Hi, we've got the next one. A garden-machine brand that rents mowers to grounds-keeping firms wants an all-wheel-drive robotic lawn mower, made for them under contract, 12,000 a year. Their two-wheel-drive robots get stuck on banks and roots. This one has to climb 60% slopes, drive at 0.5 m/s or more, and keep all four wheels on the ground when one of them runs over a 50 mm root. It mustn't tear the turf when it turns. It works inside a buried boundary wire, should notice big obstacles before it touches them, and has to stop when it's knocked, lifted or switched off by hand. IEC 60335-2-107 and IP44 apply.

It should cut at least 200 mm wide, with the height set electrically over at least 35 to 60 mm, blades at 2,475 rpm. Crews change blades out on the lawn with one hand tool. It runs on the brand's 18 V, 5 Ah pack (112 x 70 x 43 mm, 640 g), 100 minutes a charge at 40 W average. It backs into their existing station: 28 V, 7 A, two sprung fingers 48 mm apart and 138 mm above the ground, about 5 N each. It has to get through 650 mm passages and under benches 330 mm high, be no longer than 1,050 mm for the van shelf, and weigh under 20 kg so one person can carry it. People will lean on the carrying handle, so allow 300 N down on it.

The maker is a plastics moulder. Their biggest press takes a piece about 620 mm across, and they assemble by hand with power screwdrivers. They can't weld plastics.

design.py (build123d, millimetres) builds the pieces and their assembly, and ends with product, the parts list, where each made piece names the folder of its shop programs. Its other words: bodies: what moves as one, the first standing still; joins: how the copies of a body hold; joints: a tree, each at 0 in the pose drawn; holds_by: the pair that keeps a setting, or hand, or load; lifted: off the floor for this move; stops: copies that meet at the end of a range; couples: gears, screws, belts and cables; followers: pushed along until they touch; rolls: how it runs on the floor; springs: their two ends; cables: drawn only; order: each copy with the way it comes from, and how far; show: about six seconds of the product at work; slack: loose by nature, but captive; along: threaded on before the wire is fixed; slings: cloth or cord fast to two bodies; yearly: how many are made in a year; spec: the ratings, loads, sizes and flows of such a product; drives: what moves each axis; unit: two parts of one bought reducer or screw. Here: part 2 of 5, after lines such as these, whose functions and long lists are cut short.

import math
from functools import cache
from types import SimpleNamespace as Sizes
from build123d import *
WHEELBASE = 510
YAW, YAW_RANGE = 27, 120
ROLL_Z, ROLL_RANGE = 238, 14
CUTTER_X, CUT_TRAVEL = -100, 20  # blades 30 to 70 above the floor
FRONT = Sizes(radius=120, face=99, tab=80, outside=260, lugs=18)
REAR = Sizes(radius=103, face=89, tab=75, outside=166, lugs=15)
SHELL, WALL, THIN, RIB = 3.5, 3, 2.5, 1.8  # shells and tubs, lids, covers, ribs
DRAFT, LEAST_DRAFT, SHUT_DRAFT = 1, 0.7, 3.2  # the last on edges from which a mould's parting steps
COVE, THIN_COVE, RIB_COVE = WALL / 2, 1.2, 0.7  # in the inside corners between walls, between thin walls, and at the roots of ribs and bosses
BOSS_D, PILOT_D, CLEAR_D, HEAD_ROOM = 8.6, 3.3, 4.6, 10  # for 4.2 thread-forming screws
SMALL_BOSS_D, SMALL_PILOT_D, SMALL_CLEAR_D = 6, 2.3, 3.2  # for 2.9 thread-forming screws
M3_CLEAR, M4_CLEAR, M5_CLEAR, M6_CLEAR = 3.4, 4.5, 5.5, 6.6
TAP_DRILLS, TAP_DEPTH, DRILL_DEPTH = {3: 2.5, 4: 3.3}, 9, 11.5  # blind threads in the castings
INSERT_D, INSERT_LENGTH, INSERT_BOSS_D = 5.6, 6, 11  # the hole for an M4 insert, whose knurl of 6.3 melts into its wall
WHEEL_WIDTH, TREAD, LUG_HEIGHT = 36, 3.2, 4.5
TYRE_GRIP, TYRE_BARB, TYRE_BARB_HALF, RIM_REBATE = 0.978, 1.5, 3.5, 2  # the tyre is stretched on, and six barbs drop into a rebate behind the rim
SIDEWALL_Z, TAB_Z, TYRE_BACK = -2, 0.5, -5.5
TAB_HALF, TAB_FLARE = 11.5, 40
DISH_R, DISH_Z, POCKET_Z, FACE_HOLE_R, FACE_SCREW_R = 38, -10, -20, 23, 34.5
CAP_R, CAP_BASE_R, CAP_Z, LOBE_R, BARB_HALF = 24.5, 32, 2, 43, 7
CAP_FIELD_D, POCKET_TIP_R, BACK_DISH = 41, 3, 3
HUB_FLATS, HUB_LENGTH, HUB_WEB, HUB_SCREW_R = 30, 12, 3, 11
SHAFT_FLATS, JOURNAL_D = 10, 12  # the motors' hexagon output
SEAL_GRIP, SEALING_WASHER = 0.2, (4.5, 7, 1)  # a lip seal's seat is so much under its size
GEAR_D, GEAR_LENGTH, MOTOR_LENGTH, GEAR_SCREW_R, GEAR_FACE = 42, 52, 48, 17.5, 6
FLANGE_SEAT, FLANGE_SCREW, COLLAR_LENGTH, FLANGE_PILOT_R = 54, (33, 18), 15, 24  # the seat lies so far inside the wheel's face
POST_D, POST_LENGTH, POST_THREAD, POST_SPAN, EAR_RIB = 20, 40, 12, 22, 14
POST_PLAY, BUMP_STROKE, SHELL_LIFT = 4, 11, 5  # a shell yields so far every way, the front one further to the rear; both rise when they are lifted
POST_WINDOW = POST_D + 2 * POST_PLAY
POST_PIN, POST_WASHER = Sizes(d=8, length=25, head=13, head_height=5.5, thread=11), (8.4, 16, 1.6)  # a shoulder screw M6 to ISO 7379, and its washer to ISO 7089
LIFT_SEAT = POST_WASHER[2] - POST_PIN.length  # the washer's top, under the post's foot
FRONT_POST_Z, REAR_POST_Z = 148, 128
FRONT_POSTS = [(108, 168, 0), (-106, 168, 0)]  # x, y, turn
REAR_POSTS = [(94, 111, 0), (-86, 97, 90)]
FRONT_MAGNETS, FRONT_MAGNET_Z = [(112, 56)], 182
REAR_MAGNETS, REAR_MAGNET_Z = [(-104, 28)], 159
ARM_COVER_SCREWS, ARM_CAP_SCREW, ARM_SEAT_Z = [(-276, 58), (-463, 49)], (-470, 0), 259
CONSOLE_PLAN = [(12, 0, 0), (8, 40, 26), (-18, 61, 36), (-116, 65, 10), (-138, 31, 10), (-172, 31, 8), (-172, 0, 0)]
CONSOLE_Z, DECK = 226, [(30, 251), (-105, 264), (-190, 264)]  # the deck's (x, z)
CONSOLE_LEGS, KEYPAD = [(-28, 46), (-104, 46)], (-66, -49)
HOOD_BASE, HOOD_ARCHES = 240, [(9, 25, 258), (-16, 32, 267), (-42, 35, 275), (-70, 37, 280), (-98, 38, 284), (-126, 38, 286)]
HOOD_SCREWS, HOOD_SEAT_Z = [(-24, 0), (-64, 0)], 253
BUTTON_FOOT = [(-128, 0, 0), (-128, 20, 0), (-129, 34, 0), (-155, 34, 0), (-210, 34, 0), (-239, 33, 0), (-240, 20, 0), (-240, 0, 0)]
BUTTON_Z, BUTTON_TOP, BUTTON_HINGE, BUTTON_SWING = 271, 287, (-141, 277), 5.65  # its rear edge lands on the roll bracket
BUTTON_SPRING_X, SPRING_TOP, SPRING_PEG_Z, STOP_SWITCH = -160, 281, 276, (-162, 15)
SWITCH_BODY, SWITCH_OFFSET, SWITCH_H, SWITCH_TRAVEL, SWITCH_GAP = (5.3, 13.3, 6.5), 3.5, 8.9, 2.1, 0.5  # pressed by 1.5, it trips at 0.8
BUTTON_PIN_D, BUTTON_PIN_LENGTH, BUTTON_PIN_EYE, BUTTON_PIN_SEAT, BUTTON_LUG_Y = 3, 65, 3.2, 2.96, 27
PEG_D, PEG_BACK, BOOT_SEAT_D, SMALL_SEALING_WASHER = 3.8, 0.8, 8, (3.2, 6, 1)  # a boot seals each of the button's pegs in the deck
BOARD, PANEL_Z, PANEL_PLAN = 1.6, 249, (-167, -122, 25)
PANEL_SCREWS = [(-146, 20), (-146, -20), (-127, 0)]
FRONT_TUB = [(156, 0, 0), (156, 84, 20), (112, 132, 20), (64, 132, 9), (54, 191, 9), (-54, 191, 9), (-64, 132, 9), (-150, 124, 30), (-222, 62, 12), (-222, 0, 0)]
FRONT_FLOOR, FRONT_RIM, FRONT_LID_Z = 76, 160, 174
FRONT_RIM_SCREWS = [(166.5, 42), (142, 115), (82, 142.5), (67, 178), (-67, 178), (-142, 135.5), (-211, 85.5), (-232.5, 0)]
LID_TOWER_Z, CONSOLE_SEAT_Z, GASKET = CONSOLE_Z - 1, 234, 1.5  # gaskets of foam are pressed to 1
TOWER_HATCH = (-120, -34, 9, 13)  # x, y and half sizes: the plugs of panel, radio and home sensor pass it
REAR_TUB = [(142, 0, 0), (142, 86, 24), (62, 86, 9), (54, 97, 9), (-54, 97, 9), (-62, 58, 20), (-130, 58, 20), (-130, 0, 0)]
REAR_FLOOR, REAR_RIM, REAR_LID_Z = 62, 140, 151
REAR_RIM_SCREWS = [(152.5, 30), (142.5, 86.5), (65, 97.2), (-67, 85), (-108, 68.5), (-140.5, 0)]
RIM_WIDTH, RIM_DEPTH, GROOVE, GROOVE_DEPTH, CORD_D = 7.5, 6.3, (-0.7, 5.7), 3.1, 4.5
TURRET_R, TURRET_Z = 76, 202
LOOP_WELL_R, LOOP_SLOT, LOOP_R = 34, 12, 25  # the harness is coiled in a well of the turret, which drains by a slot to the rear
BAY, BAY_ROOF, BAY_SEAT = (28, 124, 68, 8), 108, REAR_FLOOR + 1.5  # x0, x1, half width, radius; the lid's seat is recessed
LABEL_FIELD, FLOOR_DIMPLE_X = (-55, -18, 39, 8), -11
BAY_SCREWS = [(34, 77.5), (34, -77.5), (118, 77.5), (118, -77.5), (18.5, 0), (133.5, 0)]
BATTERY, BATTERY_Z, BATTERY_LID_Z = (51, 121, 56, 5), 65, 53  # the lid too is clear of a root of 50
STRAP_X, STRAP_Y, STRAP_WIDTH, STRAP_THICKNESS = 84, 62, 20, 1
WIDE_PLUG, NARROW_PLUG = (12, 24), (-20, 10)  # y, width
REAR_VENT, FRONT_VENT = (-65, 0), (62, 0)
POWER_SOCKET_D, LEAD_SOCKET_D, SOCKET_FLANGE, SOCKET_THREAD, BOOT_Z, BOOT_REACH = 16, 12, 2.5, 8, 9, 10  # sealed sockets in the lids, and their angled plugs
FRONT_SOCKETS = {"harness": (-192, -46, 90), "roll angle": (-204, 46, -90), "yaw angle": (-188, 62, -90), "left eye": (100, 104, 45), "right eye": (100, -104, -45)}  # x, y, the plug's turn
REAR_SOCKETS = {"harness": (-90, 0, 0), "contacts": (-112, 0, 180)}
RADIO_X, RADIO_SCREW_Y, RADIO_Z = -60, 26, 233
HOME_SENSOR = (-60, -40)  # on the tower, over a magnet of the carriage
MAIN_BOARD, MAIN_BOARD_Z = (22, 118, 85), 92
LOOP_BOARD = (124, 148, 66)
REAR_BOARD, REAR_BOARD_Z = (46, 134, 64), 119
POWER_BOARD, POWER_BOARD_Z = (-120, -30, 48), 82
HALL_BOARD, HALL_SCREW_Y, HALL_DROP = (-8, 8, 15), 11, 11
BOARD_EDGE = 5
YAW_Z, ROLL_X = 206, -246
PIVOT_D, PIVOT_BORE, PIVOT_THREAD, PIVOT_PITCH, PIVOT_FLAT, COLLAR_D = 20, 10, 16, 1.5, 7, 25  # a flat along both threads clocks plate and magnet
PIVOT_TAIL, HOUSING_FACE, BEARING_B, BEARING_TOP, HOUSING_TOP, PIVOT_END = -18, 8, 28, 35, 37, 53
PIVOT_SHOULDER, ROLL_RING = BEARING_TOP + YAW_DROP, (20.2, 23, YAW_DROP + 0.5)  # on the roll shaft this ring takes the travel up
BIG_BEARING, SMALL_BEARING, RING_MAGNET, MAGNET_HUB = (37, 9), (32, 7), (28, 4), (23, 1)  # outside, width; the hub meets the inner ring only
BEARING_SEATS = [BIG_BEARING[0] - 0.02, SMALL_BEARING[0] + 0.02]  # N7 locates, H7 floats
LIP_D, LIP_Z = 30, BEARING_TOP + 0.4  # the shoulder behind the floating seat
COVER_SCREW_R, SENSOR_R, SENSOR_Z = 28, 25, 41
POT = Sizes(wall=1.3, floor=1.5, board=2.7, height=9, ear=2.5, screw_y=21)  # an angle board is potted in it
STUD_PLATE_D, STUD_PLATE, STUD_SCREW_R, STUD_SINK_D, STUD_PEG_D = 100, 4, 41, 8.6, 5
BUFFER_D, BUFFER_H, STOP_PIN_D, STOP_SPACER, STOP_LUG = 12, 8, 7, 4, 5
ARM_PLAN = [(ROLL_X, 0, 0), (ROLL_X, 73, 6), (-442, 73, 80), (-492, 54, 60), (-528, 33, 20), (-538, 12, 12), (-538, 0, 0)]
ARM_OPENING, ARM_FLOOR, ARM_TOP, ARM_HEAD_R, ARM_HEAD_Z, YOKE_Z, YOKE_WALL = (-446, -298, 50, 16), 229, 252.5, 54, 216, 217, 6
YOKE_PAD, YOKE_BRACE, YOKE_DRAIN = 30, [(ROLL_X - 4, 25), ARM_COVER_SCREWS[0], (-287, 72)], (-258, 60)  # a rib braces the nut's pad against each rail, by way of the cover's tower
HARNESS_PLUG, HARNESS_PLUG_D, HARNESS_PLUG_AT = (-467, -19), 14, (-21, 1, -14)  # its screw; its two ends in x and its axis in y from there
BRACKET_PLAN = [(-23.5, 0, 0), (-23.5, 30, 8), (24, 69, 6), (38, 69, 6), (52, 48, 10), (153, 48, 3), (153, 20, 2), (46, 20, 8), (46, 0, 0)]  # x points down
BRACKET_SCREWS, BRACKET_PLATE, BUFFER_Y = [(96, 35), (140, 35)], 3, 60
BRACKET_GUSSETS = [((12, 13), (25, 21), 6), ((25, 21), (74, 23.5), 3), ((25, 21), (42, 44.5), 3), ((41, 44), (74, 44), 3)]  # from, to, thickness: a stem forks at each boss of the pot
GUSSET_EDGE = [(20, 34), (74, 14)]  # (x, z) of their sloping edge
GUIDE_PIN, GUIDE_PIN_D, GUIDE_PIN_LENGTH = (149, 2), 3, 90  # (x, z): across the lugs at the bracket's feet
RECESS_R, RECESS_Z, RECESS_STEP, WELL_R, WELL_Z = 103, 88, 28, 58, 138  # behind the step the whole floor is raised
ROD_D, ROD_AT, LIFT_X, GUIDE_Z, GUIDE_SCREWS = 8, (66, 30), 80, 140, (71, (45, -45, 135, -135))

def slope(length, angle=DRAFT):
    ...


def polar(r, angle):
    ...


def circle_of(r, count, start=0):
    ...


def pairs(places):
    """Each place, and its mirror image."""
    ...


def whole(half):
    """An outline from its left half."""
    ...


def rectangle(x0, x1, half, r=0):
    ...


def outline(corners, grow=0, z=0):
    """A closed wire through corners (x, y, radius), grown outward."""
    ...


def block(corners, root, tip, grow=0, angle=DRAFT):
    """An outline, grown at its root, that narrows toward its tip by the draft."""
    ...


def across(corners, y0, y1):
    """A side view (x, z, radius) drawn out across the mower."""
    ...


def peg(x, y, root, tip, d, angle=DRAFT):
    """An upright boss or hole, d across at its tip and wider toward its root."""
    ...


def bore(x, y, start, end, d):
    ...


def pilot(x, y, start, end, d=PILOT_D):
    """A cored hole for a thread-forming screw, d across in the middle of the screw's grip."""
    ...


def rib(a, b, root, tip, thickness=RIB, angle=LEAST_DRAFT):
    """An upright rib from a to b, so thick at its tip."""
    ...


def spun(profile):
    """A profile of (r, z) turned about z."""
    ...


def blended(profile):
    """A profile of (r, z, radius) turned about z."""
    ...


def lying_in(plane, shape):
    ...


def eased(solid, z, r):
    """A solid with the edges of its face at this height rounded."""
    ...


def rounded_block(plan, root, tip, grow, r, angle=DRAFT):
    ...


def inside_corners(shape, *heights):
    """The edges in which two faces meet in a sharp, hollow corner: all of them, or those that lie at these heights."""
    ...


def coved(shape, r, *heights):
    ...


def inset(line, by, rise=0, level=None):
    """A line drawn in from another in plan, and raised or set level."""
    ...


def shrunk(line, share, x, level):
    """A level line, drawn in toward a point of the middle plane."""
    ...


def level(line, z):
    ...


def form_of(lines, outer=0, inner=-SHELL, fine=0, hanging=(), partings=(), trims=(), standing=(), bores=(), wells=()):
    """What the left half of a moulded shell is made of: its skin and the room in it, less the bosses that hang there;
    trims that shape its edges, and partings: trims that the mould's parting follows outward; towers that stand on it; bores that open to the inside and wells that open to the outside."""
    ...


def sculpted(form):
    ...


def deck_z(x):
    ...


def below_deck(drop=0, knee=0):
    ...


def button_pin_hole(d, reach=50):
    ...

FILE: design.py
def make_console():
    """The dark tray in the cover's recess. It is sealed on the front lid's tower and carries the panel board."""
    plan, x, (switch_x, switch_y) = whole(CONSOLE_PLAN), BUTTON_HINGE[0], STOP_SWITCH
    deck = deck_z(x)
    with BuildPart() as part:
        add(block(plan, CONSOLE_Z, 280, angle=2) & below_deck())
        add(block(plan, CONSOLE_Z - 1, 280, -THIN, 2) & below_deck(THIN, 40), mode=Mode.SUBTRACT)
        add([peg(a, b, deck_z(a) + 1, CONSOLE_SEAT_Z, HEAD_ROOM + 3.6) & below_deck(1) for a, b in pairs(CONSOLE_LEGS)])
        add([peg(a, b, deck_z(a) - 1.2, PANEL_Z + BOARD, SMALL_BOSS_D) for a, b in PANEL_SCREWS])
        add([peg(a, b, deck_z(a) - 1, HOOD_SEAT_Z - THIN, SMALL_BOSS_D + 5) for a, b in HOOD_SCREWS])
        fillet(inside_corners(part.part), THIN_COVE)
        for a, b in pairs(CONSOLE_LEGS):
            add(eased(peg(a, b, 280, CONSOLE_SEAT_Z + WALL, HEAD_ROOM - 0.6), CONSOLE_SEAT_Z + WALL, RIB_COVE) + bore(a, b, 240, CONSOLE_SEAT_Z - 1, CLEAR_D), mode=Mode.SUBTRACT)
        add([pilot(a, b, PANEL_Z, PANEL_Z + BOARD + 9, SMALL_PILOT_D) for a, b in PANEL_SCREWS], mode=Mode.SUBTRACT)
        for a, b in HOOD_SCREWS:  # flat seats for the hood's bosses and screws
            add(peg(a, b, 280, HOOD_SEAT_Z, SMALL_BOSS_D + 0.6) + bore(a, b, 280, HOOD_SEAT_Z - 4, SMALL_CLEAR_D), mode=Mode.SUBTRACT)
        # the stop button's hinge lugs, and the peg that guides its spring
        add([block([(x + 4, y - 1.5, 0), (x + 4, y + 1.5, 0), (x - 4, y + 1.5, 0), (x - 4, y - 1.5, 0)], deck - 1, BUTTON_HINGE[1] + 3.8) for y in (-BUTTON_LUG_Y, BUTTON_LUG_Y)])
        add(button_pin_hole(BUTTON_PIN_EYE), mode=Mode.SUBTRACT)
        add(peg(BUTTON_SPRING_X, 0, deck - 1, SPRING_PEG_Z, 4.2))
        add([bore(switch_x - PEG_BACK, side * switch_y, 250, 270, BOOT_SEAT_D) for side in (1, -1)], mode=Mode.SUBTRACT)
        add([Pos(*KEYPAD) * block(rectangle(-6, 6, 1.6, 1), 280, 245, 0.5, 1)], mode=Mode.SUBTRACT)
    return part.part


CONSOLE_GASKET = (-3.5, 0.6)  # its edges, from the console's plan


def gasket(plan, inside, outside):
    with BuildPart() as part:
        add(block(plan, 0, GASKET, outside, 0))
        add(block(plan, 0, GASKET, inside, 0), mode=Mode.SUBTRACT)
    return part.part


def make_console_gasket():
    return gasket(whole(CONSOLE_PLAN), *CONSOLE_GASKET)


def hood_body(less):
    """The hood's outside, or the room in it, lofted through arches of (x, half width, height)."""
    arches = []
    for k, (x, half, top) in enumerate(HOOD_ARCHES):
        x += less * ((k == len(HOOD_ARCHES) - 1) - (k == 0))
        lean = (k == len(HOOD_ARCHES) - 1) - (k == 0)
        foot, crown = half - less, half - less - slope(top - HOOD_BASE, 9)
        plane = Plane((x, 0, HOOD_BASE), x_dir=(0, 1, 0), z_dir=(1, 0, -0.09 * lean))
        arches.append(plane * outline([(foot, -less, 0), (crown, top - HOOD_BASE - less, 7 - less), (-crown, top - HOOD_BASE - less, 7 - less), (-foot, -less, 0)]))
    return Solid.make_loft(arches)


def hood_room():
    bosses = [peg(x, y, 290, HOOD_SEAT_Z, SMALL_BOSS_D) - pilot(x, y, HOOD_SEAT_Z - 1, HOOD_SEAT_Z + depth, SMALL_PILOT_D) for (x, y), depth in zip(HOOD_SCREWS, (13, 21))]
    room = hood_body(THIN)
    ends = room.faces().sort_by(Axis.X)
    return (room.fillet(THIN_COVE, ends[0].edges() + ends[-1].edges()) + below_deck(-0.2)).cut(*bosses)


def make_console_hood():
    """The spine that runs on from the stop button; the radio and satellite aerials lie under it."""
    with BuildPart() as part:
        add(hood_body(0))
        edge, root, deck = BUTTON_FOOT[0][0] - THIN, HOOD_ARCHES[-1][0] + 4, DECK[-1][1]
        add(block(rectangle(edge, root, 10, 1), deck - 1, BUTTON_Z))  # the stop button rests on this lip
        add([hood_room(), block(rectangle(edge + 2, root + 2, 8, 0.6), deck - 2, BUTTON_Z - 2)], mode=Mode.SUBTRACT)
    return part.part


@cache
def button_form():
    lines = [(level(BUTTON_FOOT, BUTTON_Z), 0), (inset(BUTTON_FOOT, 3, level=BUTTON_TOP - 2), 6), (inset(BUTTON_FOOT, 12, level=BUTTON_TOP), 3), (shrunk(BUTTON_FOOT, 0.3, -184, BUTTON_TOP), 0)]
    seat = peg(BUTTON_SPRING_X, 0, 290, SPRING_TOP, 8.4) - peg(BUTTON_SPRING_X, 0, SPRING_TOP - 1, BUTTON_TOP - THIN, 2.4)
    return form_of(lines, inner=-THIN, hanging=[seat])


def button_pegs():
    x, y = STOP_SWITCH
    return [peg(x - PEG_BACK, side * y, BUTTON_TOP - 1.5, PANEL_Z + BOARD + SWITCH_H + SWITCH_GAP, PEG_D, LEAST_DRAFT) for side in (1, -1)]


def make_stop_button():
    """Hinged at its front; two pegs reach down to the two stop switches."""
    with BuildPart() as part:
        add(sculpted(button_form()))
        add(button_pegs())
        add(button_pin_hole(BUTTON_PIN_SEAT), mode=Mode.SUBTRACT)
    return part.part


def make_button_pin():
    """Knurled at its outer end, z = 0, where it bites into the button's wall."""
    r, end = BUTTON_PIN_D / 2, -BUTTON_PIN_LENGTH
    return turned((0, 0), (r - 0.3, 0), (r, -0.3), (r, end + 0.3), (r - 0.3, end), (0, end))


# ---------------------------------------------------------------- wheels (axis z, outer face at z = 0)
def hexagon(flats, r=2):
    return [(*p, r) for p in circle_of(flats / math.sqrt(3), 6)]


def rim_tab(size, reach):
    """One of the three tabs that reach in from the tyre."""
    half = TAB_HALF + slope(reach - size.tab, TAB_FLARE)
    return [(size.tab, -TAB_HALF, 4), (reach, -half, 0), (reach, half, 0), (size.tab, TAB_HALF, 4)]


def tyre_seat(size, z):
    """The radius of the rim, which is a little wider toward the wheel's back."""
    return size.radius - LUG_HEIGHT - TREAD + slope(z - TYRE_BACK, LEAST_DRAFT)


def tyre(size):
    tread, back, middle = size.radius - LUG_HEIGHT, -WHEEL_WIDTH, -WHEEL_WIDTH / 2
    bead = back + RIM_REBATE
    heel = TYRE_GRIP * tyre_seat(size, bead)
    cleat = [(tread - 2.6, -4.6, 0), (size.radius, -2.8, 1.5), (size.radius, 2.8, 1.5), (tread - 2.6, 4.6, 0)]
    with BuildPart() as part:
        with BuildSketch(Plane.XZ):
            Polygon((size.face + 0.5, TYRE_BACK), (TYRE_GRIP * tyre_seat(size, TYRE_BACK), TYRE_BACK), (TYRE_GRIP * tyre_seat(size, back), back), (tread - 0.6, back), (tread, middle),
                    (tread - 0.5, SIDEWALL_Z - 2), (tread - 2.5, SIDEWALL_Z), (size.face + 0.7, SIDEWALL_Z), align=None)
        revolve(axis=Axis.Z)
        with PolarLocations(0, 6):
            add(block(rectangle(heel - TYRE_BARB, heel + 1.5, TYRE_BARB_HALF), back, bead, angle=0))
        with PolarLocations(0, 3):
            add(block(rim_tab(size, size.radius), TYRE_BACK, TAB_Z, angle=4) & peg(0, 0, TYRE_BACK - 1, TAB_Z, 2 * tread - 3.4, 4))
        for end, start in ((back + 1, 0), (SIDEWALL_Z - 4, 180 / size.lugs)):  # two staggered rows of cleats
            with PolarLocations(0, size.lugs, start):
                add(block(cleat, middle, end, angle=2))
    return part.part


def make_front_tyre():
    return tyre(FRONT)


def make_rear_tyre():
    return tyre(REAR)


def wheel(size):
    """The black wheel: a closed inner disc, the rim, a hexagon socket and ribs."""
    back, hub_top = -WHEEL_WIDTH, HUB_LENGTH - WHEEL_WIDTH
    seat, heel = tyre_seat(size, TYRE_BACK), tyre_seat(size, back + RIM_REBATE)
    dimple_r, dished = size.face - 26, back + BACK_DISH

    def dish(rise):
        """The section of the hollow in the wheel's back, between hub and rim."""
        return [(26 - rise / 2, back + rise, COVE), (30 - rise / 2, dished + rise, COVE), (size.face - 9 + rise / 2, dished + rise, COVE), (size.face - 3 + rise / 2, back + rise, COVE)]

    def dimple(root, tip, d):
        return eased(peg(0, 0, root, tip, d, 30), tip, COVE)

    with BuildPart() as part:
        add(blended([(0, back, 0), (heel, back, 0), (heel, back + RIM_REBATE, 0), (seat, TYRE_BACK, 0), (seat - 2.4, TYRE_BACK, 0), (seat - 3, back + WALL, THIN), *dish(WALL)[::-1], (0, back + WALL, 0)]))
        add(block(hexagon(HUB_FLATS), back + 1, hub_top + WALL, WALL + 0.3))
        fillet(inside_corners(part.part, back + WALL), COVE)
        with PolarLocations(0, 6):
            add(rib((19, 0), (seat - 2.2, 0), back + 1, hub_top + WALL - 0.4))
        with PolarLocations(0, 12, 15):
            add(rib((size.face - 3, 0), (seat - 1, 0), back + WALL - 0.5, TYRE_BACK - 0.6))
        fillet(inside_corners(part.part).filter_by(GeomType.CIRCLE, reverse=True), RIB_COVE)
        with PolarLocations(FACE_SCREW_R, 3, 60):
            add(peg(0, 0, back + 1, DISH_Z - THIN, SMALL_BOSS_D + 0.6, LEAST_DRAFT))
            add([pilot(0, 0, DISH_Z - THIN + 1, DISH_Z - 11.5, SMALL_PILOT_D), peg(0, 0, back - 1, DISH_Z - 13.5, 3.6)], mode=Mode.SUBTRACT)
        with PolarLocations(dimple_r, 6, 30):
            add(coved(dimple(dished + 1, dished + WALL + 3, 16) + bore(0, 0, dished + 1, dished + WALL, 24), COVE))
            add(dimple(dished - 1, dished + 3, 12), mode=Mode.SUBTRACT)
        add(blended([(0, back - 1, 0), (0, back, 0), *dish(0), (heel - RIM_REBATE - 0.1, back, 0), (heel - RIM_REBATE, back + RIM_REBATE, 0), (heel + 1, back + RIM_REBATE, 0), (heel + 1, back - 1, 0)]), mode=Mode.SUBTRACT)
        add(block(hexagon(HUB_FLATS), back - 1, hub_top, 0.2, LEAST_DRAFT), mode=Mode.SUBTRACT)
        add([bore(0, 0, back, 0, 11), *(bore(x, y, back, 0, M4_CLEAR) for x, y in circle_of(HUB_SCREW_R, 3))], mode=Mode.SUBTRACT)
    return part.part


def make_front_wheel():
    return wheel(FRONT)


def make_rear_wheel():
    return wheel(REAR)


def wheel_pocket(size, grow, drop):
    """The three-cornered pocket between a tab's spoke and a plain one."""
    def plan(tip, r, start, end, z):
        r, shift = r + grow, math.degrees(grow / r)
        a, b, c = (Vector(*polar(r, angle), z) for angle in (start - shift, (start + end) / 2, end + shift))
        tip = Vector(*polar(tip - 2 * grow, 30), z)
        u, v = (a - tip).normalized(), (c - tip).normalized()
        reach = (POCKET_TIP_R + grow) / math.tan(math.radians(u.get_angle(v)) / 2)
        return Wire([Edge.make_line(tip + u * reach, a), Edge.make_three_point_arc(a, b, c), Edge.make_line(c, tip + v * reach), Edge.make_tangent_arc(tip + v * reach, -v, tip + u * reach)])

    return Solid.make_loft([plan(44, 0.77 * size.face, 17, 43, POCKET_Z - drop), plan(32, size.face - 4, 8, 51, 1.5 - drop)], ruled=True)


def tab_notch(size):
    return block(rim_tab(size, size.radius), -30, 2, 2.2, 3.5)


def wheel_face(size):
    """The pale, dished face with six pockets."""
    r = size.face

    def pockets(grow, drop):
        one = wheel_pocket(size, grow, drop)
        return [Rot(0, 0, 120 * k) * pocket for k in range(3) for pocket in (one, one.mirror(Plane.XZ))]

    outside = spun([(0, -30), (r + 0.4, -30), (r, -1.5), (r - 1.5, 0), (r - 5, 0), (DISH_R + 6, DISH_Z), (0, DISH_Z)])
    room = spun([(0, -31), (r - 1.5, -31), (r - 2.1, -THIN), (r - 4.8, -THIN), (DISH_R + 6.2, DISH_Z - THIN), (0, DISH_Z - THIN)]).cut(*pockets(1.1, THIN))
    with BuildPart() as part:
        add(outside)
        add(pockets(0, 0), mode=Mode.SUBTRACT)
        add(room, mode=Mode.SUBTRACT)
        add(spun([(r - 3, -32), (r + 2, -32), (r + 2, TYRE_BACK + 1), (r - 2.4, TYRE_BACK + 1)]), mode=Mode.SUBTRACT)
        with PolarLocations(0, 3):
            add(tab_notch(size), mode=Mode.SUBTRACT)
        add([bore(0, 0, 0, -30, 2 * FACE_HOLE_R), *(bore(x, y, 0, -30, SMALL_CLEAR_D) for x, y in circle_of(FACE_SCREW_R, 3, 60))], mode=Mode.SUBTRACT)
    return part.part


def make_front_wheel_face():
    return wheel_face(FRONT)


def make_rear_wheel_face():
    return wheel_face(REAR)


def make_hub_cap():
    """Three lobes hide the face's screws; a ring with two barbs snaps into the face."""
    wall, lobe = 2, [(20, -17, 0), (LOBE_R, -8.5, 4), (LOBE_R, 8.5, 4), (20, 17, 0)]
    ring, under_face = FACE_HOLE_R - 0.15, DISH_Z - THIN
    tip = under_face - 3
    barbs = spun([(ring - 1, CAP_Z - 1), (ring + 0.9, CAP_Z - 1), (ring + 0.7, DISH_Z), (ring - 0.5, DISH_Z), (ring - 0.5, under_face), (ring + 0.65, under_face), (ring + 0.65, under_face - 0.3),
                  (ring - 0.2, tip), (ring - 1, tip)])

    def dome(less):
        cone = blended([(0, DISH_Z - less, 0), (CAP_BASE_R - 1.2 * less, DISH_Z - less, 0), (CAP_BASE_R - 1.5 - less, DISH_Z + 4 - less / 2, 0), (CAP_R - less / 2, CAP_Z - less, 3 - less), (0, CAP_Z - less, 0)])
        roof = spun([(0, -20), (50, -20), (50, -5 - less), (0, 1 - less)])
        return cone.fuse(*(Rot(0, 0, 60 + 120 * k) * (block(lobe, DISH_Z - less, 0, -0.8 * less, 10) & roof) for k in range(3)))

    with BuildPart() as part:
        add(dome(0))
        add([dome(wall), peg(0, 0, CAP_Z + 1, CAP_Z - 0.4, CAP_FIELD_D, 30)], mode=Mode.SUBTRACT)
        add(spun([(ring - 1.8, CAP_Z - 1), (ring + 0.18, CAP_Z - 1), (ring - 0.05, tip), (ring - 1.5, tip)]))
        add(barbs & block(rectangle(-BARB_HALF, BARB_HALF, 30), CAP_Z, tip - 1))
    return part.part


# ---------------------------------------------------------------- sealed chassis
def round_the_rim(screws):
    return [*screws, *((x, -y) for x, y in screws if y)]


def nearest(plan, x, y, grow=0):
    spot = outline(plan, grow).closest_points(Vertex(x, y, 0))[0]
    return spot.X, spot.Y


def board_screws(board):
    x0, x1, half = board
    return pairs([(x, half - BOARD_EDGE) for x in ((x0 + BOARD_EDGE, x1 - BOARD_EDGE) if x1 - x0 > 40 else ((x0 + x1) / 2,))])


def main_board_screws():
    x0, x1, _ = MAIN_BOARD
    return [*board_screws(MAIN_BOARD), (x0 + BOARD_EDGE, 0), (x1 - BOARD_EDGE, 0)]


def small_boss(x, y, root, tip):
    """A boss for a 2.9 screw, with its pilot hole."""
    way = math.copysign(1, tip - root)
    return peg(x, y, root, tip, SMALL_BOSS_D) - pilot(x, y, tip + way, tip - way * min(12, abs(tip - root) - 0.2), SMALL_PILOT_D)


def axle_seat(size, side):
    """Where a motor flange bears on its tub; z points outward, x lies level."""
    return Plane((0, side * (size.outside - FLANGE_SEAT), size.radius), x_dir=(1, 0, 0), z_dir=(0, side, 0)).location


def flange_screws():
    x, y = FLANGE_SCREW
    return pairs([(x, y), (-x, y)])


def tub(plan, floor, rim, screws, size, corner):
    """What both tubs share: walls, the grooved rim with its screw bosses, and a collar for each wheel motor."""
    plan, root = whole(plan), -COLLAR_LENGTH - 2
    with BuildPart() as part:
        add(rounded_block(plan, rim, floor, 0, corner))
        add(block(plan, rim, rim - RIM_DEPTH, RIM_WIDTH))
        fillet(inside_corners(part.part, rim - RIM_DEPTH), COVE)
        for x, y in round_the_rim(screws):
            add([peg(x, y, rim, rim - 17.5, BOSS_D), rib((x, y), nearest(plan, x, y, -1), rim - 1, rim - 16)])
        add(rounded_block(plan, rim + 1, floor + SHELL, -SHELL, COVE), mode=Mode.SUBTRACT)
        fillet(lying_in(Plane.XY.offset(rim), part.part)[0].inner_wires()[0].edges(), RIB_COVE)  # leads the lid's lip in, and clears its root
        add(block(plan, rim + 1, rim - GROOVE_DEPTH, GROOVE[1]) - block(plan, rim - GROOVE_DEPTH - 1, rim + 2, GROOVE[0]), mode=Mode.SUBTRACT)
        add([pilot(x, y, rim + 1, rim - 15) for x, y in round_the_rim(screws)], mode=Mode.SUBTRACT)
        collar = peg(0, 0, root, 0, 2 * FLANGE_PILOT_R + 8).fuse(*(peg(x, y, root, 0, BOSS_D) for x, y in flange_screws()), *(rib((0.6 * x, 0.6 * y), (x, y), root, -1) for x, y in flange_screws()))
        seat = peg(0, 0, 1, root - 6, 2 * FLANGE_PILOT_R, LEAST_DRAFT).fuse(bore(0, 0, 1, -1.5, 2 * FLANGE_PILOT_R + 5.2), *(pilot(x, y, 1, -14.5) for x, y in flange_screws()))
        with Locations(axle_seat(size, 1), axle_seat(size, -1)):
            add(collar)
            add(seat, mode=Mode.SUBTRACT)
    return part.part


def guide_screws():
    r, angles = GUIDE_SCREWS
    return [polar(r, angle) for angle in angles]


def roll_frame():
    return Plane((ROLL_X, 0, ROLL_Z), x_dir=(0, 0, -1), z_dir=(1, 0, 0)).location


def make_front_tub():
    """The disc's guard rises into a recess under it; the cutter motor rises through the well."""
    floor, roof, seat, step = FRONT_FLOOR, RECESS_Z + WALL, HOUSING_FACE + BRACKET_PLATE, CUTTER_X + RECESS_STEP
    rear_wall, bracket_y = FRONT_TUB[-1][0], BRACKET_SCREWS[0][1]
    inside = rounded_block(whole(FRONT_TUB), FRONT_RIM, floor + 1.5, -1.5, 4)
    raised = block(rectangle(rear_wall - 20, CUTTER_X + RECESS_R + 12, 140), floor + 2, floor + SHELL).fuse(
        rounded_block(rectangle(rear_wall - 10, step + WALL, 135), floor + 2.5, roof, 0, WALL, 3),
        CUTTER * blended([(0, floor + 2.5, 0), (RECESS_R + 6, floor + 2.5, 0), (RECESS_R + 2.4, roof, WALL), (WELL_R + 4.2, roof, 0), (WELL_R + 3, WELL_Z, 0), (0, WELL_Z, 0)]))
    with BuildPart() as part:
        add(tub(FRONT_TUB, floor, FRONT_RIM, FRONT_RIM_SCREWS, FRONT, 5))
        add(coved(raised, COVE, floor + SHELL) & inside)
        fillet(inside_corners(part.part, roof), COVE)
        for side in (1, -1):  # gussets behind the roll bracket's screws
            add(rib((rear_wall, side * bracket_y), (rear_wall + 29, side * bracket_y), floor, FRONT_RIM - 8, 1.5) & inside)
        with Locations((CUTTER_X, 0)):
            for x, y in guide_screws():
                add([peg(x, y, roof - 1, GUIDE_Z, BOSS_D, LEAST_DRAFT), rib((x, y), (0.85 * x, 0.85 * y), roof - 1, WELL_Z - 4)])
                add([pilot(x, y, GUIDE_Z + 1, GUIDE_Z - 15), peg(x, y, RECESS_Z - 1, GUIDE_Z - 17.5, 4, LEAST_DRAFT)], mode=Mode.SUBTRACT)
            add(blended([(0, floor - 1, 0), (RECESS_R + 3.8, floor - 1, 0), (RECESS_R, RECESS_Z, COVE), (WELL_R + 1.2, RECESS_Z, COVE), (WELL_R, WELL_Z + 1, 0), (0, WELL_Z + 1, 0)]), mode=Mode.SUBTRACT)
        add(rounded_block(rectangle(rear_wall - 10, step, 200), floor - 1, RECESS_Z, 0, COVE, 3), mode=Mode.SUBTRACT)
        add([small_boss(x, y, floor + SHELL - 0.5, MAIN_BOARD_Z) for x, y in main_board_screws() + board_screws(LOOP_BOARD)])
        add([rib((x, side * 104), (x, side * 188), floor + 1, floor + 16) for x in (-26, 26) for side in (1, -1)])
        add([rib((x, -half), (x, half), floor + 1, floor + 9) for x, half in ((48, 130), (92, 129))])
        fillet(inside_corners(part.part, floor + SHELL, roof), RIB_COVE)
        with Locations(roll_frame()):
            for x, y in pairs(BRACKET_SCREWS):
                add(peg(x, y, seat + 15.5, seat, BOSS_D + 0.4))
                add(pilot(x, y, seat - 1, seat + 14), mode=Mode.SUBTRACT)
    return part.part

def make_rear_tub():
    """The battery bay opens downward under its forward end."""
    bay, floor, roof = rectangle(*BAY), REAR_FLOOR, BAY_ROOF + WALL
    with BuildPart() as part:
        add(tub(REAR_TUB, floor, REAR_RIM, REAR_RIM_SCREWS, REAR, 3))
        add(coved(rounded_block(bay, floor + 1, roof, WALL, WALL) + block(bay, floor + 1, BAY_SEAT + WALL, 11), COVE))
        for x, y in BAY_SCREWS:
            add([peg(x, y, floor + 1, BAY_SEAT + INSERT_LENGTH + 4, INSERT_BOSS_D), rib((x, y), nearest(bay, x, y, 2), floor + 1, BAY_SEAT + 8, 3)])
        add([rounded_block(bay, floor - 1, BAY_ROOF, 0, COVE), block(bay, floor - 1, BAY_SEAT, 9, 10), *(peg(x, y, floor - 1, BAY_SEAT, 16, 10) for x, y in BAY_SCREWS)], mode=Mode.SUBTRACT)
        add([block(rectangle(*LABEL_FIELD), floor - 1, floor + 0.5, angle=20), peg(FLOOR_DIMPLE_X, 0, floor - 1, floor + 0.8, 3.5, 30)], mode=Mode.SUBTRACT)
        for side in (1, -1):
            y, wall = side * (STRAP_Y - 5), side * (BAY[2] + 1)
            add(block([(STRAP_X - 5, y, 2), (STRAP_X + 5, y, 2), (STRAP_X + 5, wall, 0), (STRAP_X - 5, wall, 0)], BAY_ROOF + 1, BATTERY_Z, 0.4, LEAST_DRAFT))
            add([rib((x, y), (x, wall), BAY_ROOF + 1, BAY_SEAT + 0.3) for x in (STRAP_X - 12, STRAP_X + 12)])
            add(bore(STRAP_X, side * STRAP_Y, BATTERY_Z - 1, BATTERY_Z + INSERT_LENGTH + 4, INSERT_D), mode=Mode.SUBTRACT)
            for start, depth in ((STRAP_Y - 2.6, BATTERY_Z + 13), (STRAP_Y + 4, BATTERY_Z + 2.5)):  # cored from inside the tub
                add(Pos(STRAP_X, side * (start + 7)) * block(rectangle(-2.8, 2.8, 7), roof + 1, depth, angle=LEAST_DRAFT), mode=Mode.SUBTRACT)
        add([rib((wall, y), (cell, y), BAY_ROOF + 1, BATTERY_Z + 17) for y in (-34, -4, 34) for wall, cell in ((BAY[0] - 1, BATTERY[0] - 0.5), (BAY[1] + 1, BATTERY[1] + 0.5))])
        add([Pos(38, y) * block(rectangle(-5, 5, 9, 3), roof + 1, BAY_ROOF - 1, angle=3) for y in (WIDE_PLUG[0], NARROW_PLUG[0])], mode=Mode.SUBTRACT)
        add([bore(x, y, floor - 1, BAY_SEAT + INSERT_LENGTH + 2, INSERT_D) for x, y in BAY_SCREWS], mode=Mode.SUBTRACT)
        add([peg(x, y, roof - 1.2, REAR_BOARD_Z, SMALL_BOSS_D) for x, y in rear_board_screws()])
        add([pilot(x, y, REAR_BOARD_Z + 1, REAR_BOARD_Z - 9, SMALL_PILOT_D) for x, y in rear_board_screws()], mode=Mode.SUBTRACT)
        add([small_boss(x, y, floor + SHELL - 0.5, POWER_BOARD_Z) for x, y in board_screws(POWER_BOARD)])
        add([rib((x, -half), (x, half), floor + 1, floor + 12) for x, half in ((-26, 94), (-96, 55))])
        add(peg(*REAR_VENT, floor + SHELL + 1, floor - 1, 10), mode=Mode.SUBTRACT)
    return part.part


def rear_board_screws():
    x0, x1, half = REAR_BOARD
    return pairs([(x0 + BOARD_EDGE, half - BOARD_EDGE), (BAY[1] - BOARD_EDGE, half - BOARD_EDGE)])


def post_frames(posts, z):
    return [Pos(x, y, z) * Rot(0, 0, turn) for x, y, turn in pairs(posts)]


def holder_plan():
    reach, side = POST_SPAN + 16, POST_WINDOW / 2 + 5
    return [(reach, 0, 6), (0, side, 16), (-reach, 0, 6), (0, -side, 16)]


def hall_frames(magnets, lid_z, turn=0):
    """Each sensor lies to that side of its magnet from which a knock comes."""
    return [Pos(x, y, lid_z - HALL_DROP - BOARD) * Rot(0, 0, turn) for x, y in pairs(magnets)]


def collar_room(stroke, root, tip, grow=0):
    """The room in which a post's head may sway: POST_PLAY all round, and the stroke to the rear."""
    r = POST_WINDOW / 2 + grow
    if stroke == POST_PLAY:
        return peg(0, 0, root, tip, 2 * r + 0.1, LEAST_DRAFT)
    return block(rectangle(POST_PLAY - stroke - r, r, r, r - 0.2), root, tip, slope(tip - root, LEAST_DRAFT) + 0.05, LEAST_DRAFT)


def lid(plan, rim, top, screws, posts, post_z, magnets, stroke):
    """What both lids share: the flange with its screw ears, a lip inside the tub, ribbed ears with a stop collar for each of the shell's posts, bosses for two Hall boards."""
    plan, face, foot, lip, collar = whole(plan), rim + WALL, rim + SHELL, -SHELL - 0.3, post_z + POST_LENGTH - 1
    with BuildPart() as part:
        add([block(plan, rim, face, RIM_WIDTH), rounded_block(plan, rim + 1, top, lip, 4, 2), block(plan, rim + 1, rim - 4, lip)])
        fillet(inside_corners(part.part, face), COVE)
        add([peg(x, y, rim, face, 10.6) for x, y in round_the_rim(screws)])
        for (x, y, _), frame in zip(pairs(posts), post_frames(posts, 0)):
            neck = nearest(plan, x, y, 3)
            add([frame * block(holder_plan(), rim, face), rib((x, y), neck, rim, face, 30, DRAFT)])
            beside = (Vector(*neck) - Vector(x, y)).cross(Vector(0, 0, 1)).normalized() * EAR_RIB
            for a, b in ((x + beside.X, y + beside.Y), (x - beside.X, y - beside.Y)):
                add(coved(rib((a, b), nearest(plan, a, b, lip), rim, foot, 7, DRAFT) + rib((a, b), nearest(plan, a, b, lip - 1.9), rim, top - 2.4, 2.2), RIB_COVE, foot))
            with Locations(frame):
                add([coved(collar_room(stroke, rim, collar, THIN) + collar_room(stroke, rim, face, THIN + COVE), RIB_COVE), *(peg(reach, 0, rim + 1, post_z, BOSS_D) for reach in (-POST_SPAN, POST_SPAN))])
                add([eased(collar_room(stroke, collar + 1, face + 1), face + 1, RIB_COVE), peg(0, 0, face + 2, rim - 1, POST_WINDOW - 1), *(pilot(reach, 0, post_z - 1, rim + 1) for reach in (-POST_SPAN, POST_SPAN))], mode=Mode.SUBTRACT)
        fillet(inside_corners(part.part, rim), RIB_COVE)
        add(rounded_block(plan, rim - 5, top - WALL, lip - 2.4, COVE, 2), mode=Mode.SUBTRACT)
        add([bore(x, y, rim - 1, face + 1, CLEAR_D) for x, y in round_the_rim(screws)], mode=Mode.SUBTRACT)
        for x, y in pairs(magnets):
            add([peg(x, y + reach, top - 1, top - HALL_DROP, SMALL_BOSS_D) for reach in (-HALL_SCREW_Y, HALL_SCREW_Y)])
            add([pilot(x, y + reach, top - HALL_DROP - 1, top - 2.2, SMALL_PILOT_D) for reach in (-HALL_SCREW_Y, HALL_SCREW_Y)], mode=Mode.SUBTRACT)
    return part.part


def socket_holes(sockets, top):
    return [bore(x, y, top + 1, top - WALL - 1, (POWER_SOCKET_D if name == "harness" else LEAD_SOCKET_D) + 0.3) for name, (x, y, _) in sockets.items()]


def home_frame():
    return Pos(*HOME_SENSOR, RADIO_Z) * Rot(0, 0, -90)


def make_front_lid():
    """Its tower covers the height drive and carries the console."""
    tower, top, (hatch_x, hatch_y, half_x, half_y) = whole(CONSOLE_PLAN), FRONT_LID_Z, TOWER_HATCH
    with BuildPart() as part:
        add(lid(FRONT_TUB, FRONT_RIM, top, FRONT_RIM_SCREWS, FRONT_POSTS, FRONT_POST_Z, FRONT_MAGNETS, BUMP_STROKE))
        add([rounded_block(tower, top - 1, LID_TOWER_Z, 3.2, 1.2), peg(*FRONT_VENT, top - 1, top + 6, 26, LEAST_DRAFT)])
        fillet(inside_corners(part.part, top), COVE)
        add(rounded_block(tower, top - WALL - 1, LID_TOWER_Z - WALL, 0.3, COVE), mode=Mode.SUBTRACT)
        add([peg(x, y, LID_TOWER_Z - 1, CONSOLE_SEAT_Z, BOSS_D) for x, y in pairs(CONSOLE_LEGS)])
        add([pilot(x, y, CONSOLE_SEAT_Z + 1, CONSOLE_SEAT_Z - 14.5) for x, y in pairs(CONSOLE_LEGS)], mode=Mode.SUBTRACT)
        add([small_boss(RADIO_X, side * RADIO_SCREW_Y, LID_TOWER_Z - 0.5, RADIO_Z) for side in (1, -1)])
        add([home_frame() * small_boss(0, side * HALL_SCREW_Y, LID_TOWER_Z - RADIO_Z - 0.5, 0) for side in (1, -1)])
        add([rib((x, -half), (x, half), top - 1, top - 9) for x, half in ((26, 186), (86, 127), (-176, 93))])
        fillet(inside_corners(part.part, LID_TOWER_Z), RIB_COVE)
        add([bore(x, y, FRONT_RIM - 1, top, CLEAR_D) for x, y in round_the_rim(FRONT_RIM_SCREWS)], mode=Mode.SUBTRACT)
        add([eased(peg(*FRONT_VENT, top + 7, top, 21), top, RIB_COVE), bore(*FRONT_VENT, top + 1, top - WALL - 1, 12), *socket_holes(FRONT_SOCKETS, top),
             Pos(hatch_x, hatch_y) * block(rectangle(-half_x, half_x, half_y, 4), LID_TOWER_Z + 1, LID_TOWER_Z - WALL - 1)], mode=Mode.SUBTRACT)
    return part.part


def make_rear_lid():
    """Its turret carries the yaw stud, and shows as a dark collar round the arm's head. The well under the stud lies outside the seal."""
    top, r, z = REAR_LID_Z, TURRET_R, TURRET_Z
    turret = spun([(0, top - 1), (r, top - 1), (r - 1.5, z - 7), (r - 6, z - 2.5), (r - 20, z), (0, z)])
    mid_wall = spun([(0, top - WALL), (r - 1.4, top - WALL), (r - 3, z - 7.6), (r - 6.7, z - 3.9), (r - 20, z - 1.5), (0, z - 1.5)])

    def well(root, floor, wall):
        return eased(peg(0, 0, root, floor, 2 * (LOOP_WELL_R + wall), LEAST_DRAFT), floor, COVE + wall) + eased(rib((0, 0), (-r - 4, 0), root, floor, LOOP_SLOT + 2 * wall), floor, COVE + wall)

    with BuildPart() as part:
        add(lid(REAR_TUB, REAR_RIM, top, REAR_RIM_SCREWS, REAR_POSTS, REAR_POST_Z, REAR_MAGNETS, POST_PLAY))
        add(turret)
        fillet(inside_corners(part.part, top), COVE)
        add(blended([(0, top - 4, 0), (r - 2.9, top - 4, 0), (r - 4.5, z - 8.2, WALL), (r - 7.4, z - 5.3, WALL), (r - 20.2, z - WALL, 0), (0, z - WALL, 0)]), mode=Mode.SUBTRACT)
        add(well(z, top - WALL, THIN) & mid_wall)
        with PolarLocations(0, 6, 30):
            add([peg(STUD_SCREW_R, 0, z - 1, z - 17, BOSS_D), rib((LOOP_WELL_R + 1, 0), (STUD_SCREW_R, 0), z - 1, z - 16, 3)])
        slot_mouth = inside_corners(part.part).filter_by_position(Axis.X, -STUD_SCREW_R, 0).filter_by_position(Axis.Y, -LOOP_SLOT + 2, LOOP_SLOT - 2)
        fillet(inside_corners(part.part, z - WALL) + slot_mouth, COVE)
        with PolarLocations(0, 6, 30):
            add(rib((STUD_SCREW_R, 0), (r - 3.4, 0), z - 2.7, z - 16) & turret)
            add(pilot(STUD_SCREW_R, 0, z + 1, z - 14.5), mode=Mode.SUBTRACT)
        add(peg(STUD_SCREW_R, 0, z - 1, z + WALL, STUD_PEG_D - 0.2))  # clocks the stud plate
        add([peg(x, y, z + 1, z - 1, 6) for x, y in yaw_buffers()], mode=Mode.SUBTRACT)  # room for the stop screws' tips
        add([well(z + 1, top, 0), *socket_holes(REAR_SOCKETS, top)], mode=Mode.SUBTRACT)
    return part.part


def seal_cord(plan, rim):
    path = outline(whole(plan), sum(GROOVE) / 2, rim - GROOVE_DEPTH + CORD_D / 2)
    with BuildPart() as part:
        with BuildSketch(Plane(path @ 0, z_dir=path % 0)):
            Circle(CORD_D / 2)
        sweep(path=path)
    return part.part


def make_front_seal_cord():
    return seal_cord(FRONT_TUB, FRONT_RIM)


def make_rear_seal_cord():
    return seal_cord(REAR_TUB, REAR_RIM)


def make_battery_lid():
    """A raised tray with four corner ears and two in the middle of its long sides."""
    bay, flange = rectangle(*BAY), BAY_SEAT - 1
    with BuildPart() as part:
        add([block(bay, flange, flange - WALL, 5.5), rounded_block(bay, flange - 1, BATTERY_LID_Z, 2.5, 4, 3)])
        for x, y in BAY_SCREWS:
            root = nearest(bay, x, y, 1.5)
            add([peg(x, y, flange, flange - 5, 13), rib((x, y), root, flange, flange - 5, 12, DRAFT), peg(x, y, flange - 1, BAY_SEAT, 8)])
            add(peg(x, y, flange - 6, flange - WALL, 9.6, 3), mode=Mode.SUBTRACT)  # a rim stands round each screw
        add(rounded_block(bay, flange + 1, BATTERY_LID_Z + WALL, -0.4, 1.2, 3), mode=Mode.SUBTRACT)
        add(block(bay, BATTERY_LID_Z - 1, BATTERY_LID_Z + 0.6, -5, 20), mode=Mode.SUBTRACT)
        add([bore(x, y, BAY_SEAT + 1, BATTERY_LID_Z, M4_CLEAR) for x, y in BAY_SCREWS], mode=Mode.SUBTRACT)
    return part.part


BATTERY_GASKET = (0.6, 4.6)  # its edges, from the bay's


def make_battery_gasket():
    return gasket(rectangle(*BAY), *BATTERY_GASKET)


def make_battery_strap():
    with BuildPart() as part:
        with BuildSketch():
            RectangleRounded(STRAP_WIDTH, 2 * STRAP_Y + 10.6, 3)
            with GridLocations(0, 2 * STRAP_Y, 1, 2):
                Circle(M4_CLEAR / 2, mode=Mode.SUBTRACT)
        extrude(amount=STRAP_THICKNESS)
    return part.part


CONTACT_SIZE = Sizes(width=18, thickness=1, ahead=8, behind=13, drop=44, radius=3)


def make_charging_contact():
    """An angle that hangs in the fender's tail window; its top face is z = 0."""
    c = CONTACT_SIZE
    with BuildPart() as part:
        t, r = c.thickness, c.radius
        add(across([(c.ahead, 0, 0), (-c.behind, 0, r + t), (-c.behind, -c.drop, 0), (t - c.behind, -c.drop, 0), (t - c.behind, -t, r), (c.ahead, -t, 0)], -c.width / 2, c.width / 2))
        add(bore(0, 0, 1, -2, CLEAR_D), mode=Mode.SUBTRACT)
    return part.part


def make_post_holder():
    """Screwed up under an ear of the lid. The post stands on its top face, z = 0; its shoulder screw slides in the tube, on whose end the washer stops."""
    with BuildPart() as part:
        add(block(holder_plan(), 0, -7))
        add(block(holder_plan(), -8, -WALL, -RIB), mode=Mode.SUBTRACT)
        add(peg(0, 0, -1, -7, 20) - peg(0, 0, -8, -WALL, 16.6))
        add(peg(0, 0, -1, LIFT_SEAT + SHELL_LIFT, POST_PIN.d + 3.8, LEAST_DRAFT))
        add([peg(0, 0, 1, LIFT_SEAT + SHELL_LIFT - 1, POST_PIN.d + 0.2, 0.55), *(bore(x, 0, 1, -8, CLEAR_D) for x in (-POST_SPAN, POST_SPAN))], mode=Mode.SUBTRACT)
    return part.part


LIFT_SPRING = Sizes(wire=0.9, outer=14.6, coils=5, free=28, fitted=-WALL - LIFT_SEAT)  # 3.4 N, and 5.6 N when lifted


def make_lift_spring():
    s = LIFT_SPRING
    return ring(s.outer - 2 * s.wire, s.outer, s.fitted)


def make_vent_cap():
    """Soft, and stretched over the vent's ring; its mouth is z = 0."""
    with BuildPart() as part:
        with BuildSketch(Plane.XZ):
            Polygon((12.72, 0), (14.8, 0), (14.6, 6.6), (0, 6.6), (0, 5), (12.64, 5), align=None)
        revolve(axis=Axis.Z)
        with BuildSketch():
            with Locations((0, 0), *circle_of(5.6, 6, 30)):
                RegularPolygon(2.2, 6)
        extrude(amount=7, mode=Mode.SUBTRACT)
    return part.part


# ---------------------------------------------------------------- wheel drive (z outward from the tub's seat)
def make_motor_flange():
    x, y = FLANGE_SCREW
    plan, face = rectangle(-x - 9, x + 9, y + 11, 8), GEAR_FACE + WALL
    with BuildPart() as part:
        add(block(plan, 0, 12))
        add(block(plan, 13, WALL, -2.2), mode=Mode.SUBTRACT)
        with BuildSketch(Plane.XZ):
            Polygon((0, -5), (FLANGE_PILOT_R - 0.5, -5), (FLANGE_PILOT_R - 0.05, -4), (FLANGE_PILOT_R, 1), (FLANGE_PILOT_R - 0.2, face), (13.3, face), (13.2, face + 5), (0, face + 5), align=None)
        revolve(axis=Axis.Z)
        add([rib((side * 23, 0), (side * (x + 8), 0), 1, face - 1) for side in (1, -1)])
        add([rib((a, side * (y + 10)), (a, side * (y + 13)), 0, 11, 2.4) for a in (-9, 9) for side in (1, -1)])
        add([peg(0, 0, -6, GEAR_FACE, GEAR_D + 0.3, LEAST_DRAFT), bore(0, 0, 0, face + 1, 18.1), bore(0, 0, face, face + 6, 22 - SEAL_GRIP)], mode=Mode.SUBTRACT)
        add([*(bore(a, b, -1, face, CLEAR_D) for a, b in flange_screws()), *(bore(a, b, 0, face + 1, M4_CLEAR) for a, b in circle_of(GEAR_SCREW_R, 4, 45))], mode=Mode.SUBTRACT)
    return part.part


def flatted(d, flat, start, end):
    """A shaft's end with one flat, or the hole for it."""
    return bore(0, 0, start, end, d) - Solid.make_box(d, d, abs(end - start) + 2, Plane((flat, -d / 2, min(start, end) - 1)))


def hub_socket(start, end):
    return block(hexagon(SHAFT_FLATS + 0.1, 0.5), start, end, angle=0)


def hub_blank():
    with BuildPart() as part:
        add(block(hexagon(HUB_FLATS), 0, HUB_LENGTH, angle=0))
        add([hub_socket(-1, HUB_LENGTH - HUB_WEB), bore(0, 0, 0, HUB_LENGTH, M5_CLEAR)], mode=Mode.SUBTRACT)
    return part.part


def make_hexagon_hub():
    """Sintered; it serves the four wheels and the cutting disc."""
    with BuildPart() as part:
        add(hub_blank())
        add([bore(x, y, 0, HUB_LENGTH, 4) for x, y in circle_of(HUB_SCREW_R, 3)], mode=Mode.SUBTRACT)
    return part.part


# ---------------------------------------------------------------- the two pivots and the link arm
STOCK, YOKE_STOCK = 0.5, 1.2  # on the machined faces of the castings
NUT_POCKET_Z = ROLL_Z - 15


def cover_screws():
    return circle_of(COVER_SCREW_R, 3)


def sensor_screws():
    return pairs([(SENSOR_R, POT.screw_y)])


def cast_barrel():
    """The bearing barrel as cast, with bosses for the cover's screws and the angle board's pot."""
    root = HOUSING_FACE + 2
    barrel = peg(0, 0, root, HOUSING_TOP, SMALL_BEARING[0] + 8, 5)
    return barrel.fuse(*(peg(x, y, root, 22, 8, 3) for x, y in cover_screws()), *(rib((0.7 * x, 0.7 * y), (x, y), root, 21, 3, 2) for x, y in cover_screws()),
                       *(peg(x, y, root, SENSOR_Z, 6.5, 1.5) for x, y in sensor_screws()), *(rib((0.55 * x, 0.55 * y), (x, y), root, HOUSING_TOP - 1, 2.5, 1.5) for x, y in sensor_screws()))


def cored_bore():
    (big, width), small = BIG_BEARING, SMALL_BEARING[0]
    step = HOUSING_FACE + width - STOCK
    return spun([(0, 0), (big / 2 - 0.1, 0), (big / 2 - 0.8, step), (small / 2 - 0.3, step), (small / 2 - 1, LIP_Z - STOCK), (LIP_D / 2 - 0.4, LIP_Z - STOCK),
                 (LIP_D / 2 - 0.6, HOUSING_TOP + 1), (0, HOUSING_TOP + 1)])


def tapped_hole(x, y, mouth, way, d):
    """A blind thread, drilled along z one way or the other."""
    r = TAP_DRILLS[d] / 2
    profile = [(0, -1), (d / 2, -1), (d / 2, TAP_DEPTH), (r, TAP_DEPTH), (r, DRILL_DEPTH), (0, DRILL_DEPTH + 0.6)]
    return Pos(x, y, mouth) * spun([(a, way * b) for a, b in profile])


def pivot_cuts():
    """What is machined in a barrel: both seats, each with its lead-in and shoulder, and the face in one set-up; and the screw holes."""
    big, small = BEARING_SEATS
    face, step = HOUSING_FACE, HOUSING_FACE + BIG_BEARING[1]
    seats = spun([(0, face - 1), (big / 2 + 1.5, face - 1), (big / 2, face + 0.5), (big / 2, step), (small / 2 + 0.5, step), (small / 2, step + 0.5), (small / 2, LIP_Z), (LIP_D / 2, LIP_Z),
                  (LIP_D / 2, HOUSING_TOP + 1), (0, HOUSING_TOP + 1)])
    return [seats, bore(0, 0, face - 1, face, 2 * COVER_SCREW_R + 12), *(tapped_hole(x, y, face, 1, 4) for x, y in cover_screws()), *(tapped_hole(x, y, SENSOR_Z, -1, 3) for x, y in sensor_screws())]


def cast_pad(root):
    """The stock on a barrel's face."""
    tip = HOUSING_FACE - STOCK
    return peg(0, 0, root, tip, 44, 3).fuse(*(peg(x, y, root, tip, 9, 3) for x, y in cover_screws()), *(rib((0.7 * x, 0.7 * y), (x, y), root, tip, 6, 3) for x, y in cover_screws()))


def yaw_frame():
    return Pos(-WHEELBASE, 0, YAW_Z)


def link_arm_casting():
    """A loop of two channels, open upward, between the yoke for the roll shaft and the head over the yaw stud."""
    opening, floor, top = rectangle(*ARM_OPENING), ARM_FLOOR, ARM_TOP
    trough = rectangle(ARM_OPENING[1] + 8, ROLL_X + 15, 28, 10)

    def body(less, start, stock=0):
        plan = [(x + stock * (x == ROLL_X), y, r) for x, y, r in whole(ARM_PLAN)]
        depths = [block(rectangle(-600, -200, 100), start, floor + less, angle=0), peg(-WHEELBASE, 0, floor + 5, ARM_HEAD_Z + less, 2 * (ARM_HEAD_R - less), 4), block(trough, floor + 5, YOKE_Z + less, -less, 4)]
        return block(plan, start, 200, -less, 1.5) & depths[0].fuse(*depths[1:])

    hand = block(opening, floor - 1, top + 2, 0.6, 1.5)
    with BuildPart() as part:
        add(body(0, top, YOKE_STOCK))
        add(body(WALL, top + 1) - block(opening, floor - 1, top + 2, 0.8 + WALL, 2), mode=Mode.SUBTRACT)
        add(hand, mode=Mode.SUBTRACT)
        for side in (1, -1):
            add([rib((x, side * 51.5), (x, side * 71), floor + 1, floor + 10, 2, 2) for x in (-310, -350, -390, -430)])
            add(rib((-WHEELBASE + 14, side * 14), (-462, side * 42), ARM_HEAD_Z + 1, floor + 6, 2.5, 2) & body(1, top))
        pad = block(rectangle(ROLL_X - YOKE_WALL - STOCK, ROLL_X - 2, YOKE_PAD, 0), YOKE_Z + 1, top, 1.1, 1.5)  # for the nut
        braces = [rib((a, side * b), (c, side * d), floor + 1.5, top - 0.5, THIN, 1.5) for (a, b), (c, d) in zip(YOKE_BRACE, YOKE_BRACE[1:]) for side in (1, -1)]
        add(pad.fuse(*braces) & body(1.2, top + 1))
        for x, y in pairs(ARM_COVER_SCREWS):
            add(peg(x, y, floor + 1, ARM_SEAT_Z, HEAD_ROOM + 3.6, 2))
            add(peg(x, y, floor - 1, ARM_SEAT_Z - WALL, HEAD_ROOM - 1, 2) + peg(x, y, ARM_SEAT_Z - WALL - 1, ARM_SEAT_Z + 1, CLEAR_D, 3), mode=Mode.SUBTRACT)
        add([peg(*ARM_CAP_SCREW, ARM_HEAD_Z + 1, ARM_SEAT_Z, 8, 1.2), peg(*HARNESS_PLUG, ARM_HEAD_Z + 1, top, 6.5, 1.5)])
        add(rib(HARNESS_PLUG, (HARNESS_PLUG[0] + 5, HARNESS_PLUG[1] - 2.2), ARM_HEAD_Z + 2, floor + WALL + 1, 6, 1.5) & body(1, top))
        with Locations(yaw_frame()):
            add([cast_barrel(), cast_pad(ARM_HEAD_Z - YAW_Z + 1), rib((35, 0), (47, 0), ARM_HEAD_Z - YAW_Z + 1, 1.5, STOP_LUG, 2)])
            add(cored_bore(), mode=Mode.SUBTRACT)
        add([peg(x, y, z + 4, z - 1, 5, 3) for x, y, z in ((-WHEELBASE + 12, 38, ARM_HEAD_Z), (-282, 0, YOKE_Z), *pairs([(*YOKE_DRAIN, floor)]))], mode=Mode.SUBTRACT)  # drains
    return part.part


def make_link_arm():
    nut_face = ROLL_X - YOKE_WALL
    with BuildPart() as part:
        add(link_arm_casting())
        with Locations(yaw_frame()):
            add(pivot_cuts(), mode=Mode.SUBTRACT)
        add(block(rectangle(nut_face - 10.4, nut_face, 24, 5), ARM_TOP + 1, NUT_POCKET_Z, angle=0), mode=Mode.SUBTRACT)
        add(block(rectangle(ROLL_X, ROLL_X + 5, 80), ARM_TOP + 1, YOKE_Z - 1, angle=0), mode=Mode.SUBTRACT)
        with Locations(roll_frame()):
            add(bore(0, 0, 2, -YOKE_WALL - 2, PIVOT_THREAD + 0.1), mode=Mode.SUBTRACT)
        add([tapped_hole(*ARM_CAP_SCREW, ARM_SEAT_Z, -1, 4), tapped_hole(*HARNESS_PLUG, ARM_TOP, -1, 3)], mode=Mode.SUBTRACT)
    return part.part


def roll_buffers():
    """Where the yoke's underside meets a buffer at the end of the roll."""
    turn = math.radians(ROLL_RANGE)
    return pairs([((ROLL_Z - ARM_FLOOR + BUFFER_D / 2 + BUFFER_Y * math.sin(turn)) / math.cos(turn), BUFFER_Y)])


def yaw_buffers():
    return pairs([polar(STUD_SCREW_R, YAW_RANGE + math.degrees(math.asin((STOP_LUG + BUFFER_D) / 2 / STUD_SCREW_R)))])


def roll_bracket_casting():
    """Two ribbed legs, bolted to the front tub's rear wall, carry the roll barrel on four deep gussets. Their feet are lugs for the guide pin."""
    plan, face, back = whole(BRACKET_PLAN), HOUSING_FACE, HOUSING_FACE + BRACKET_PLATE
    (knee, deep), (toe, shallow) = GUSSET_EDGE
    wedge = across([(-20, face, 0), (-20, deep, 0), (knee, deep, 0), (toe + 1, shallow, 0), (toe + 1, face, 0)], -60, 60)
    with BuildPart() as part:
        add(block(plan, back, face, angle=3))
        for side in (1, -1):
            add([rib((36, side * y), (148, side * y), face + 1, -6, 2.4, 1.5) for y in (23.5, 45)])
            add(rib((36, side * 34), (84, side * 34), face + 1, -2, 2.4, 1.5))
            add([rib((a, side * b), (c, side * d), back - 1, deep + 1, thickness, 1.5) & wedge for (a, b), (c, d), thickness in BRACKET_GUSSETS])
            add(rib((GUIDE_PIN[0], side * 21.5), (GUIDE_PIN[0], side * 46.5), face + 1, -5, 6, 1.5))
        add(rib((38, -46), (38, 46), face + 1, -5, 2.4, 1.5))
        add([peg(x, y, face + 1, 1.5, 9, 3) for x, y in roll_buffers()])
        add([cast_barrel(), cast_pad(face + 1)])
        add([cored_bore(), *(peg(x, y, face - 1, back + 1, CLEAR_D + 0.2, 3) for x, y in pairs(BRACKET_SCREWS))], mode=Mode.SUBTRACT)
    return part.part


def guide_pin_frame():
    x, z = GUIDE_PIN
    return Plane((x, -GUIDE_PIN_LENGTH / 2, z), z_dir=(0, 1, 0)).location


def make_roll_bracket():
    with BuildPart() as part:
        add(roll_bracket_casting())
        add([*pivot_cuts(), *(bore(x, y, 0, 12, 4) for x, y in roll_buffers())], mode=Mode.SUBTRACT)
        add(guide_pin_frame() * bore(0, 0, -5, GUIDE_PIN_LENGTH + 5, GUIDE_PIN_D - 0.02), mode=Mode.SUBTRACT)
    return part.part


BORE_CHAMFER = 0.8  # where the harness leaves a shaft


def pivot_shaft_profile():
    """(r, z) from the tail to the end: thread, collar, bearing seat, thread."""
    thread, seat, collar, shoulder = PIVOT_THREAD / 2, PIVOT_D / 2 - 0.005, COLLAR_D / 2, PIVOT_SHOULDER  # g6: it slides in the inner rings
    return [(thread - 1, PIVOT_TAIL), (thread, PIVOT_TAIL + 1), (thread, 0), (collar - 0.3, 0), (collar, 0.3), (collar, HOUSING_FACE - 0.8), (collar - 0.4, HOUSING_FACE), (seat, HOUSING_FACE),
            (seat, shoulder - 0.8), (seat - 0.5, shoulder), (thread, shoulder), (thread, PIVOT_END - 1), (thread - 1, PIVOT_END)]
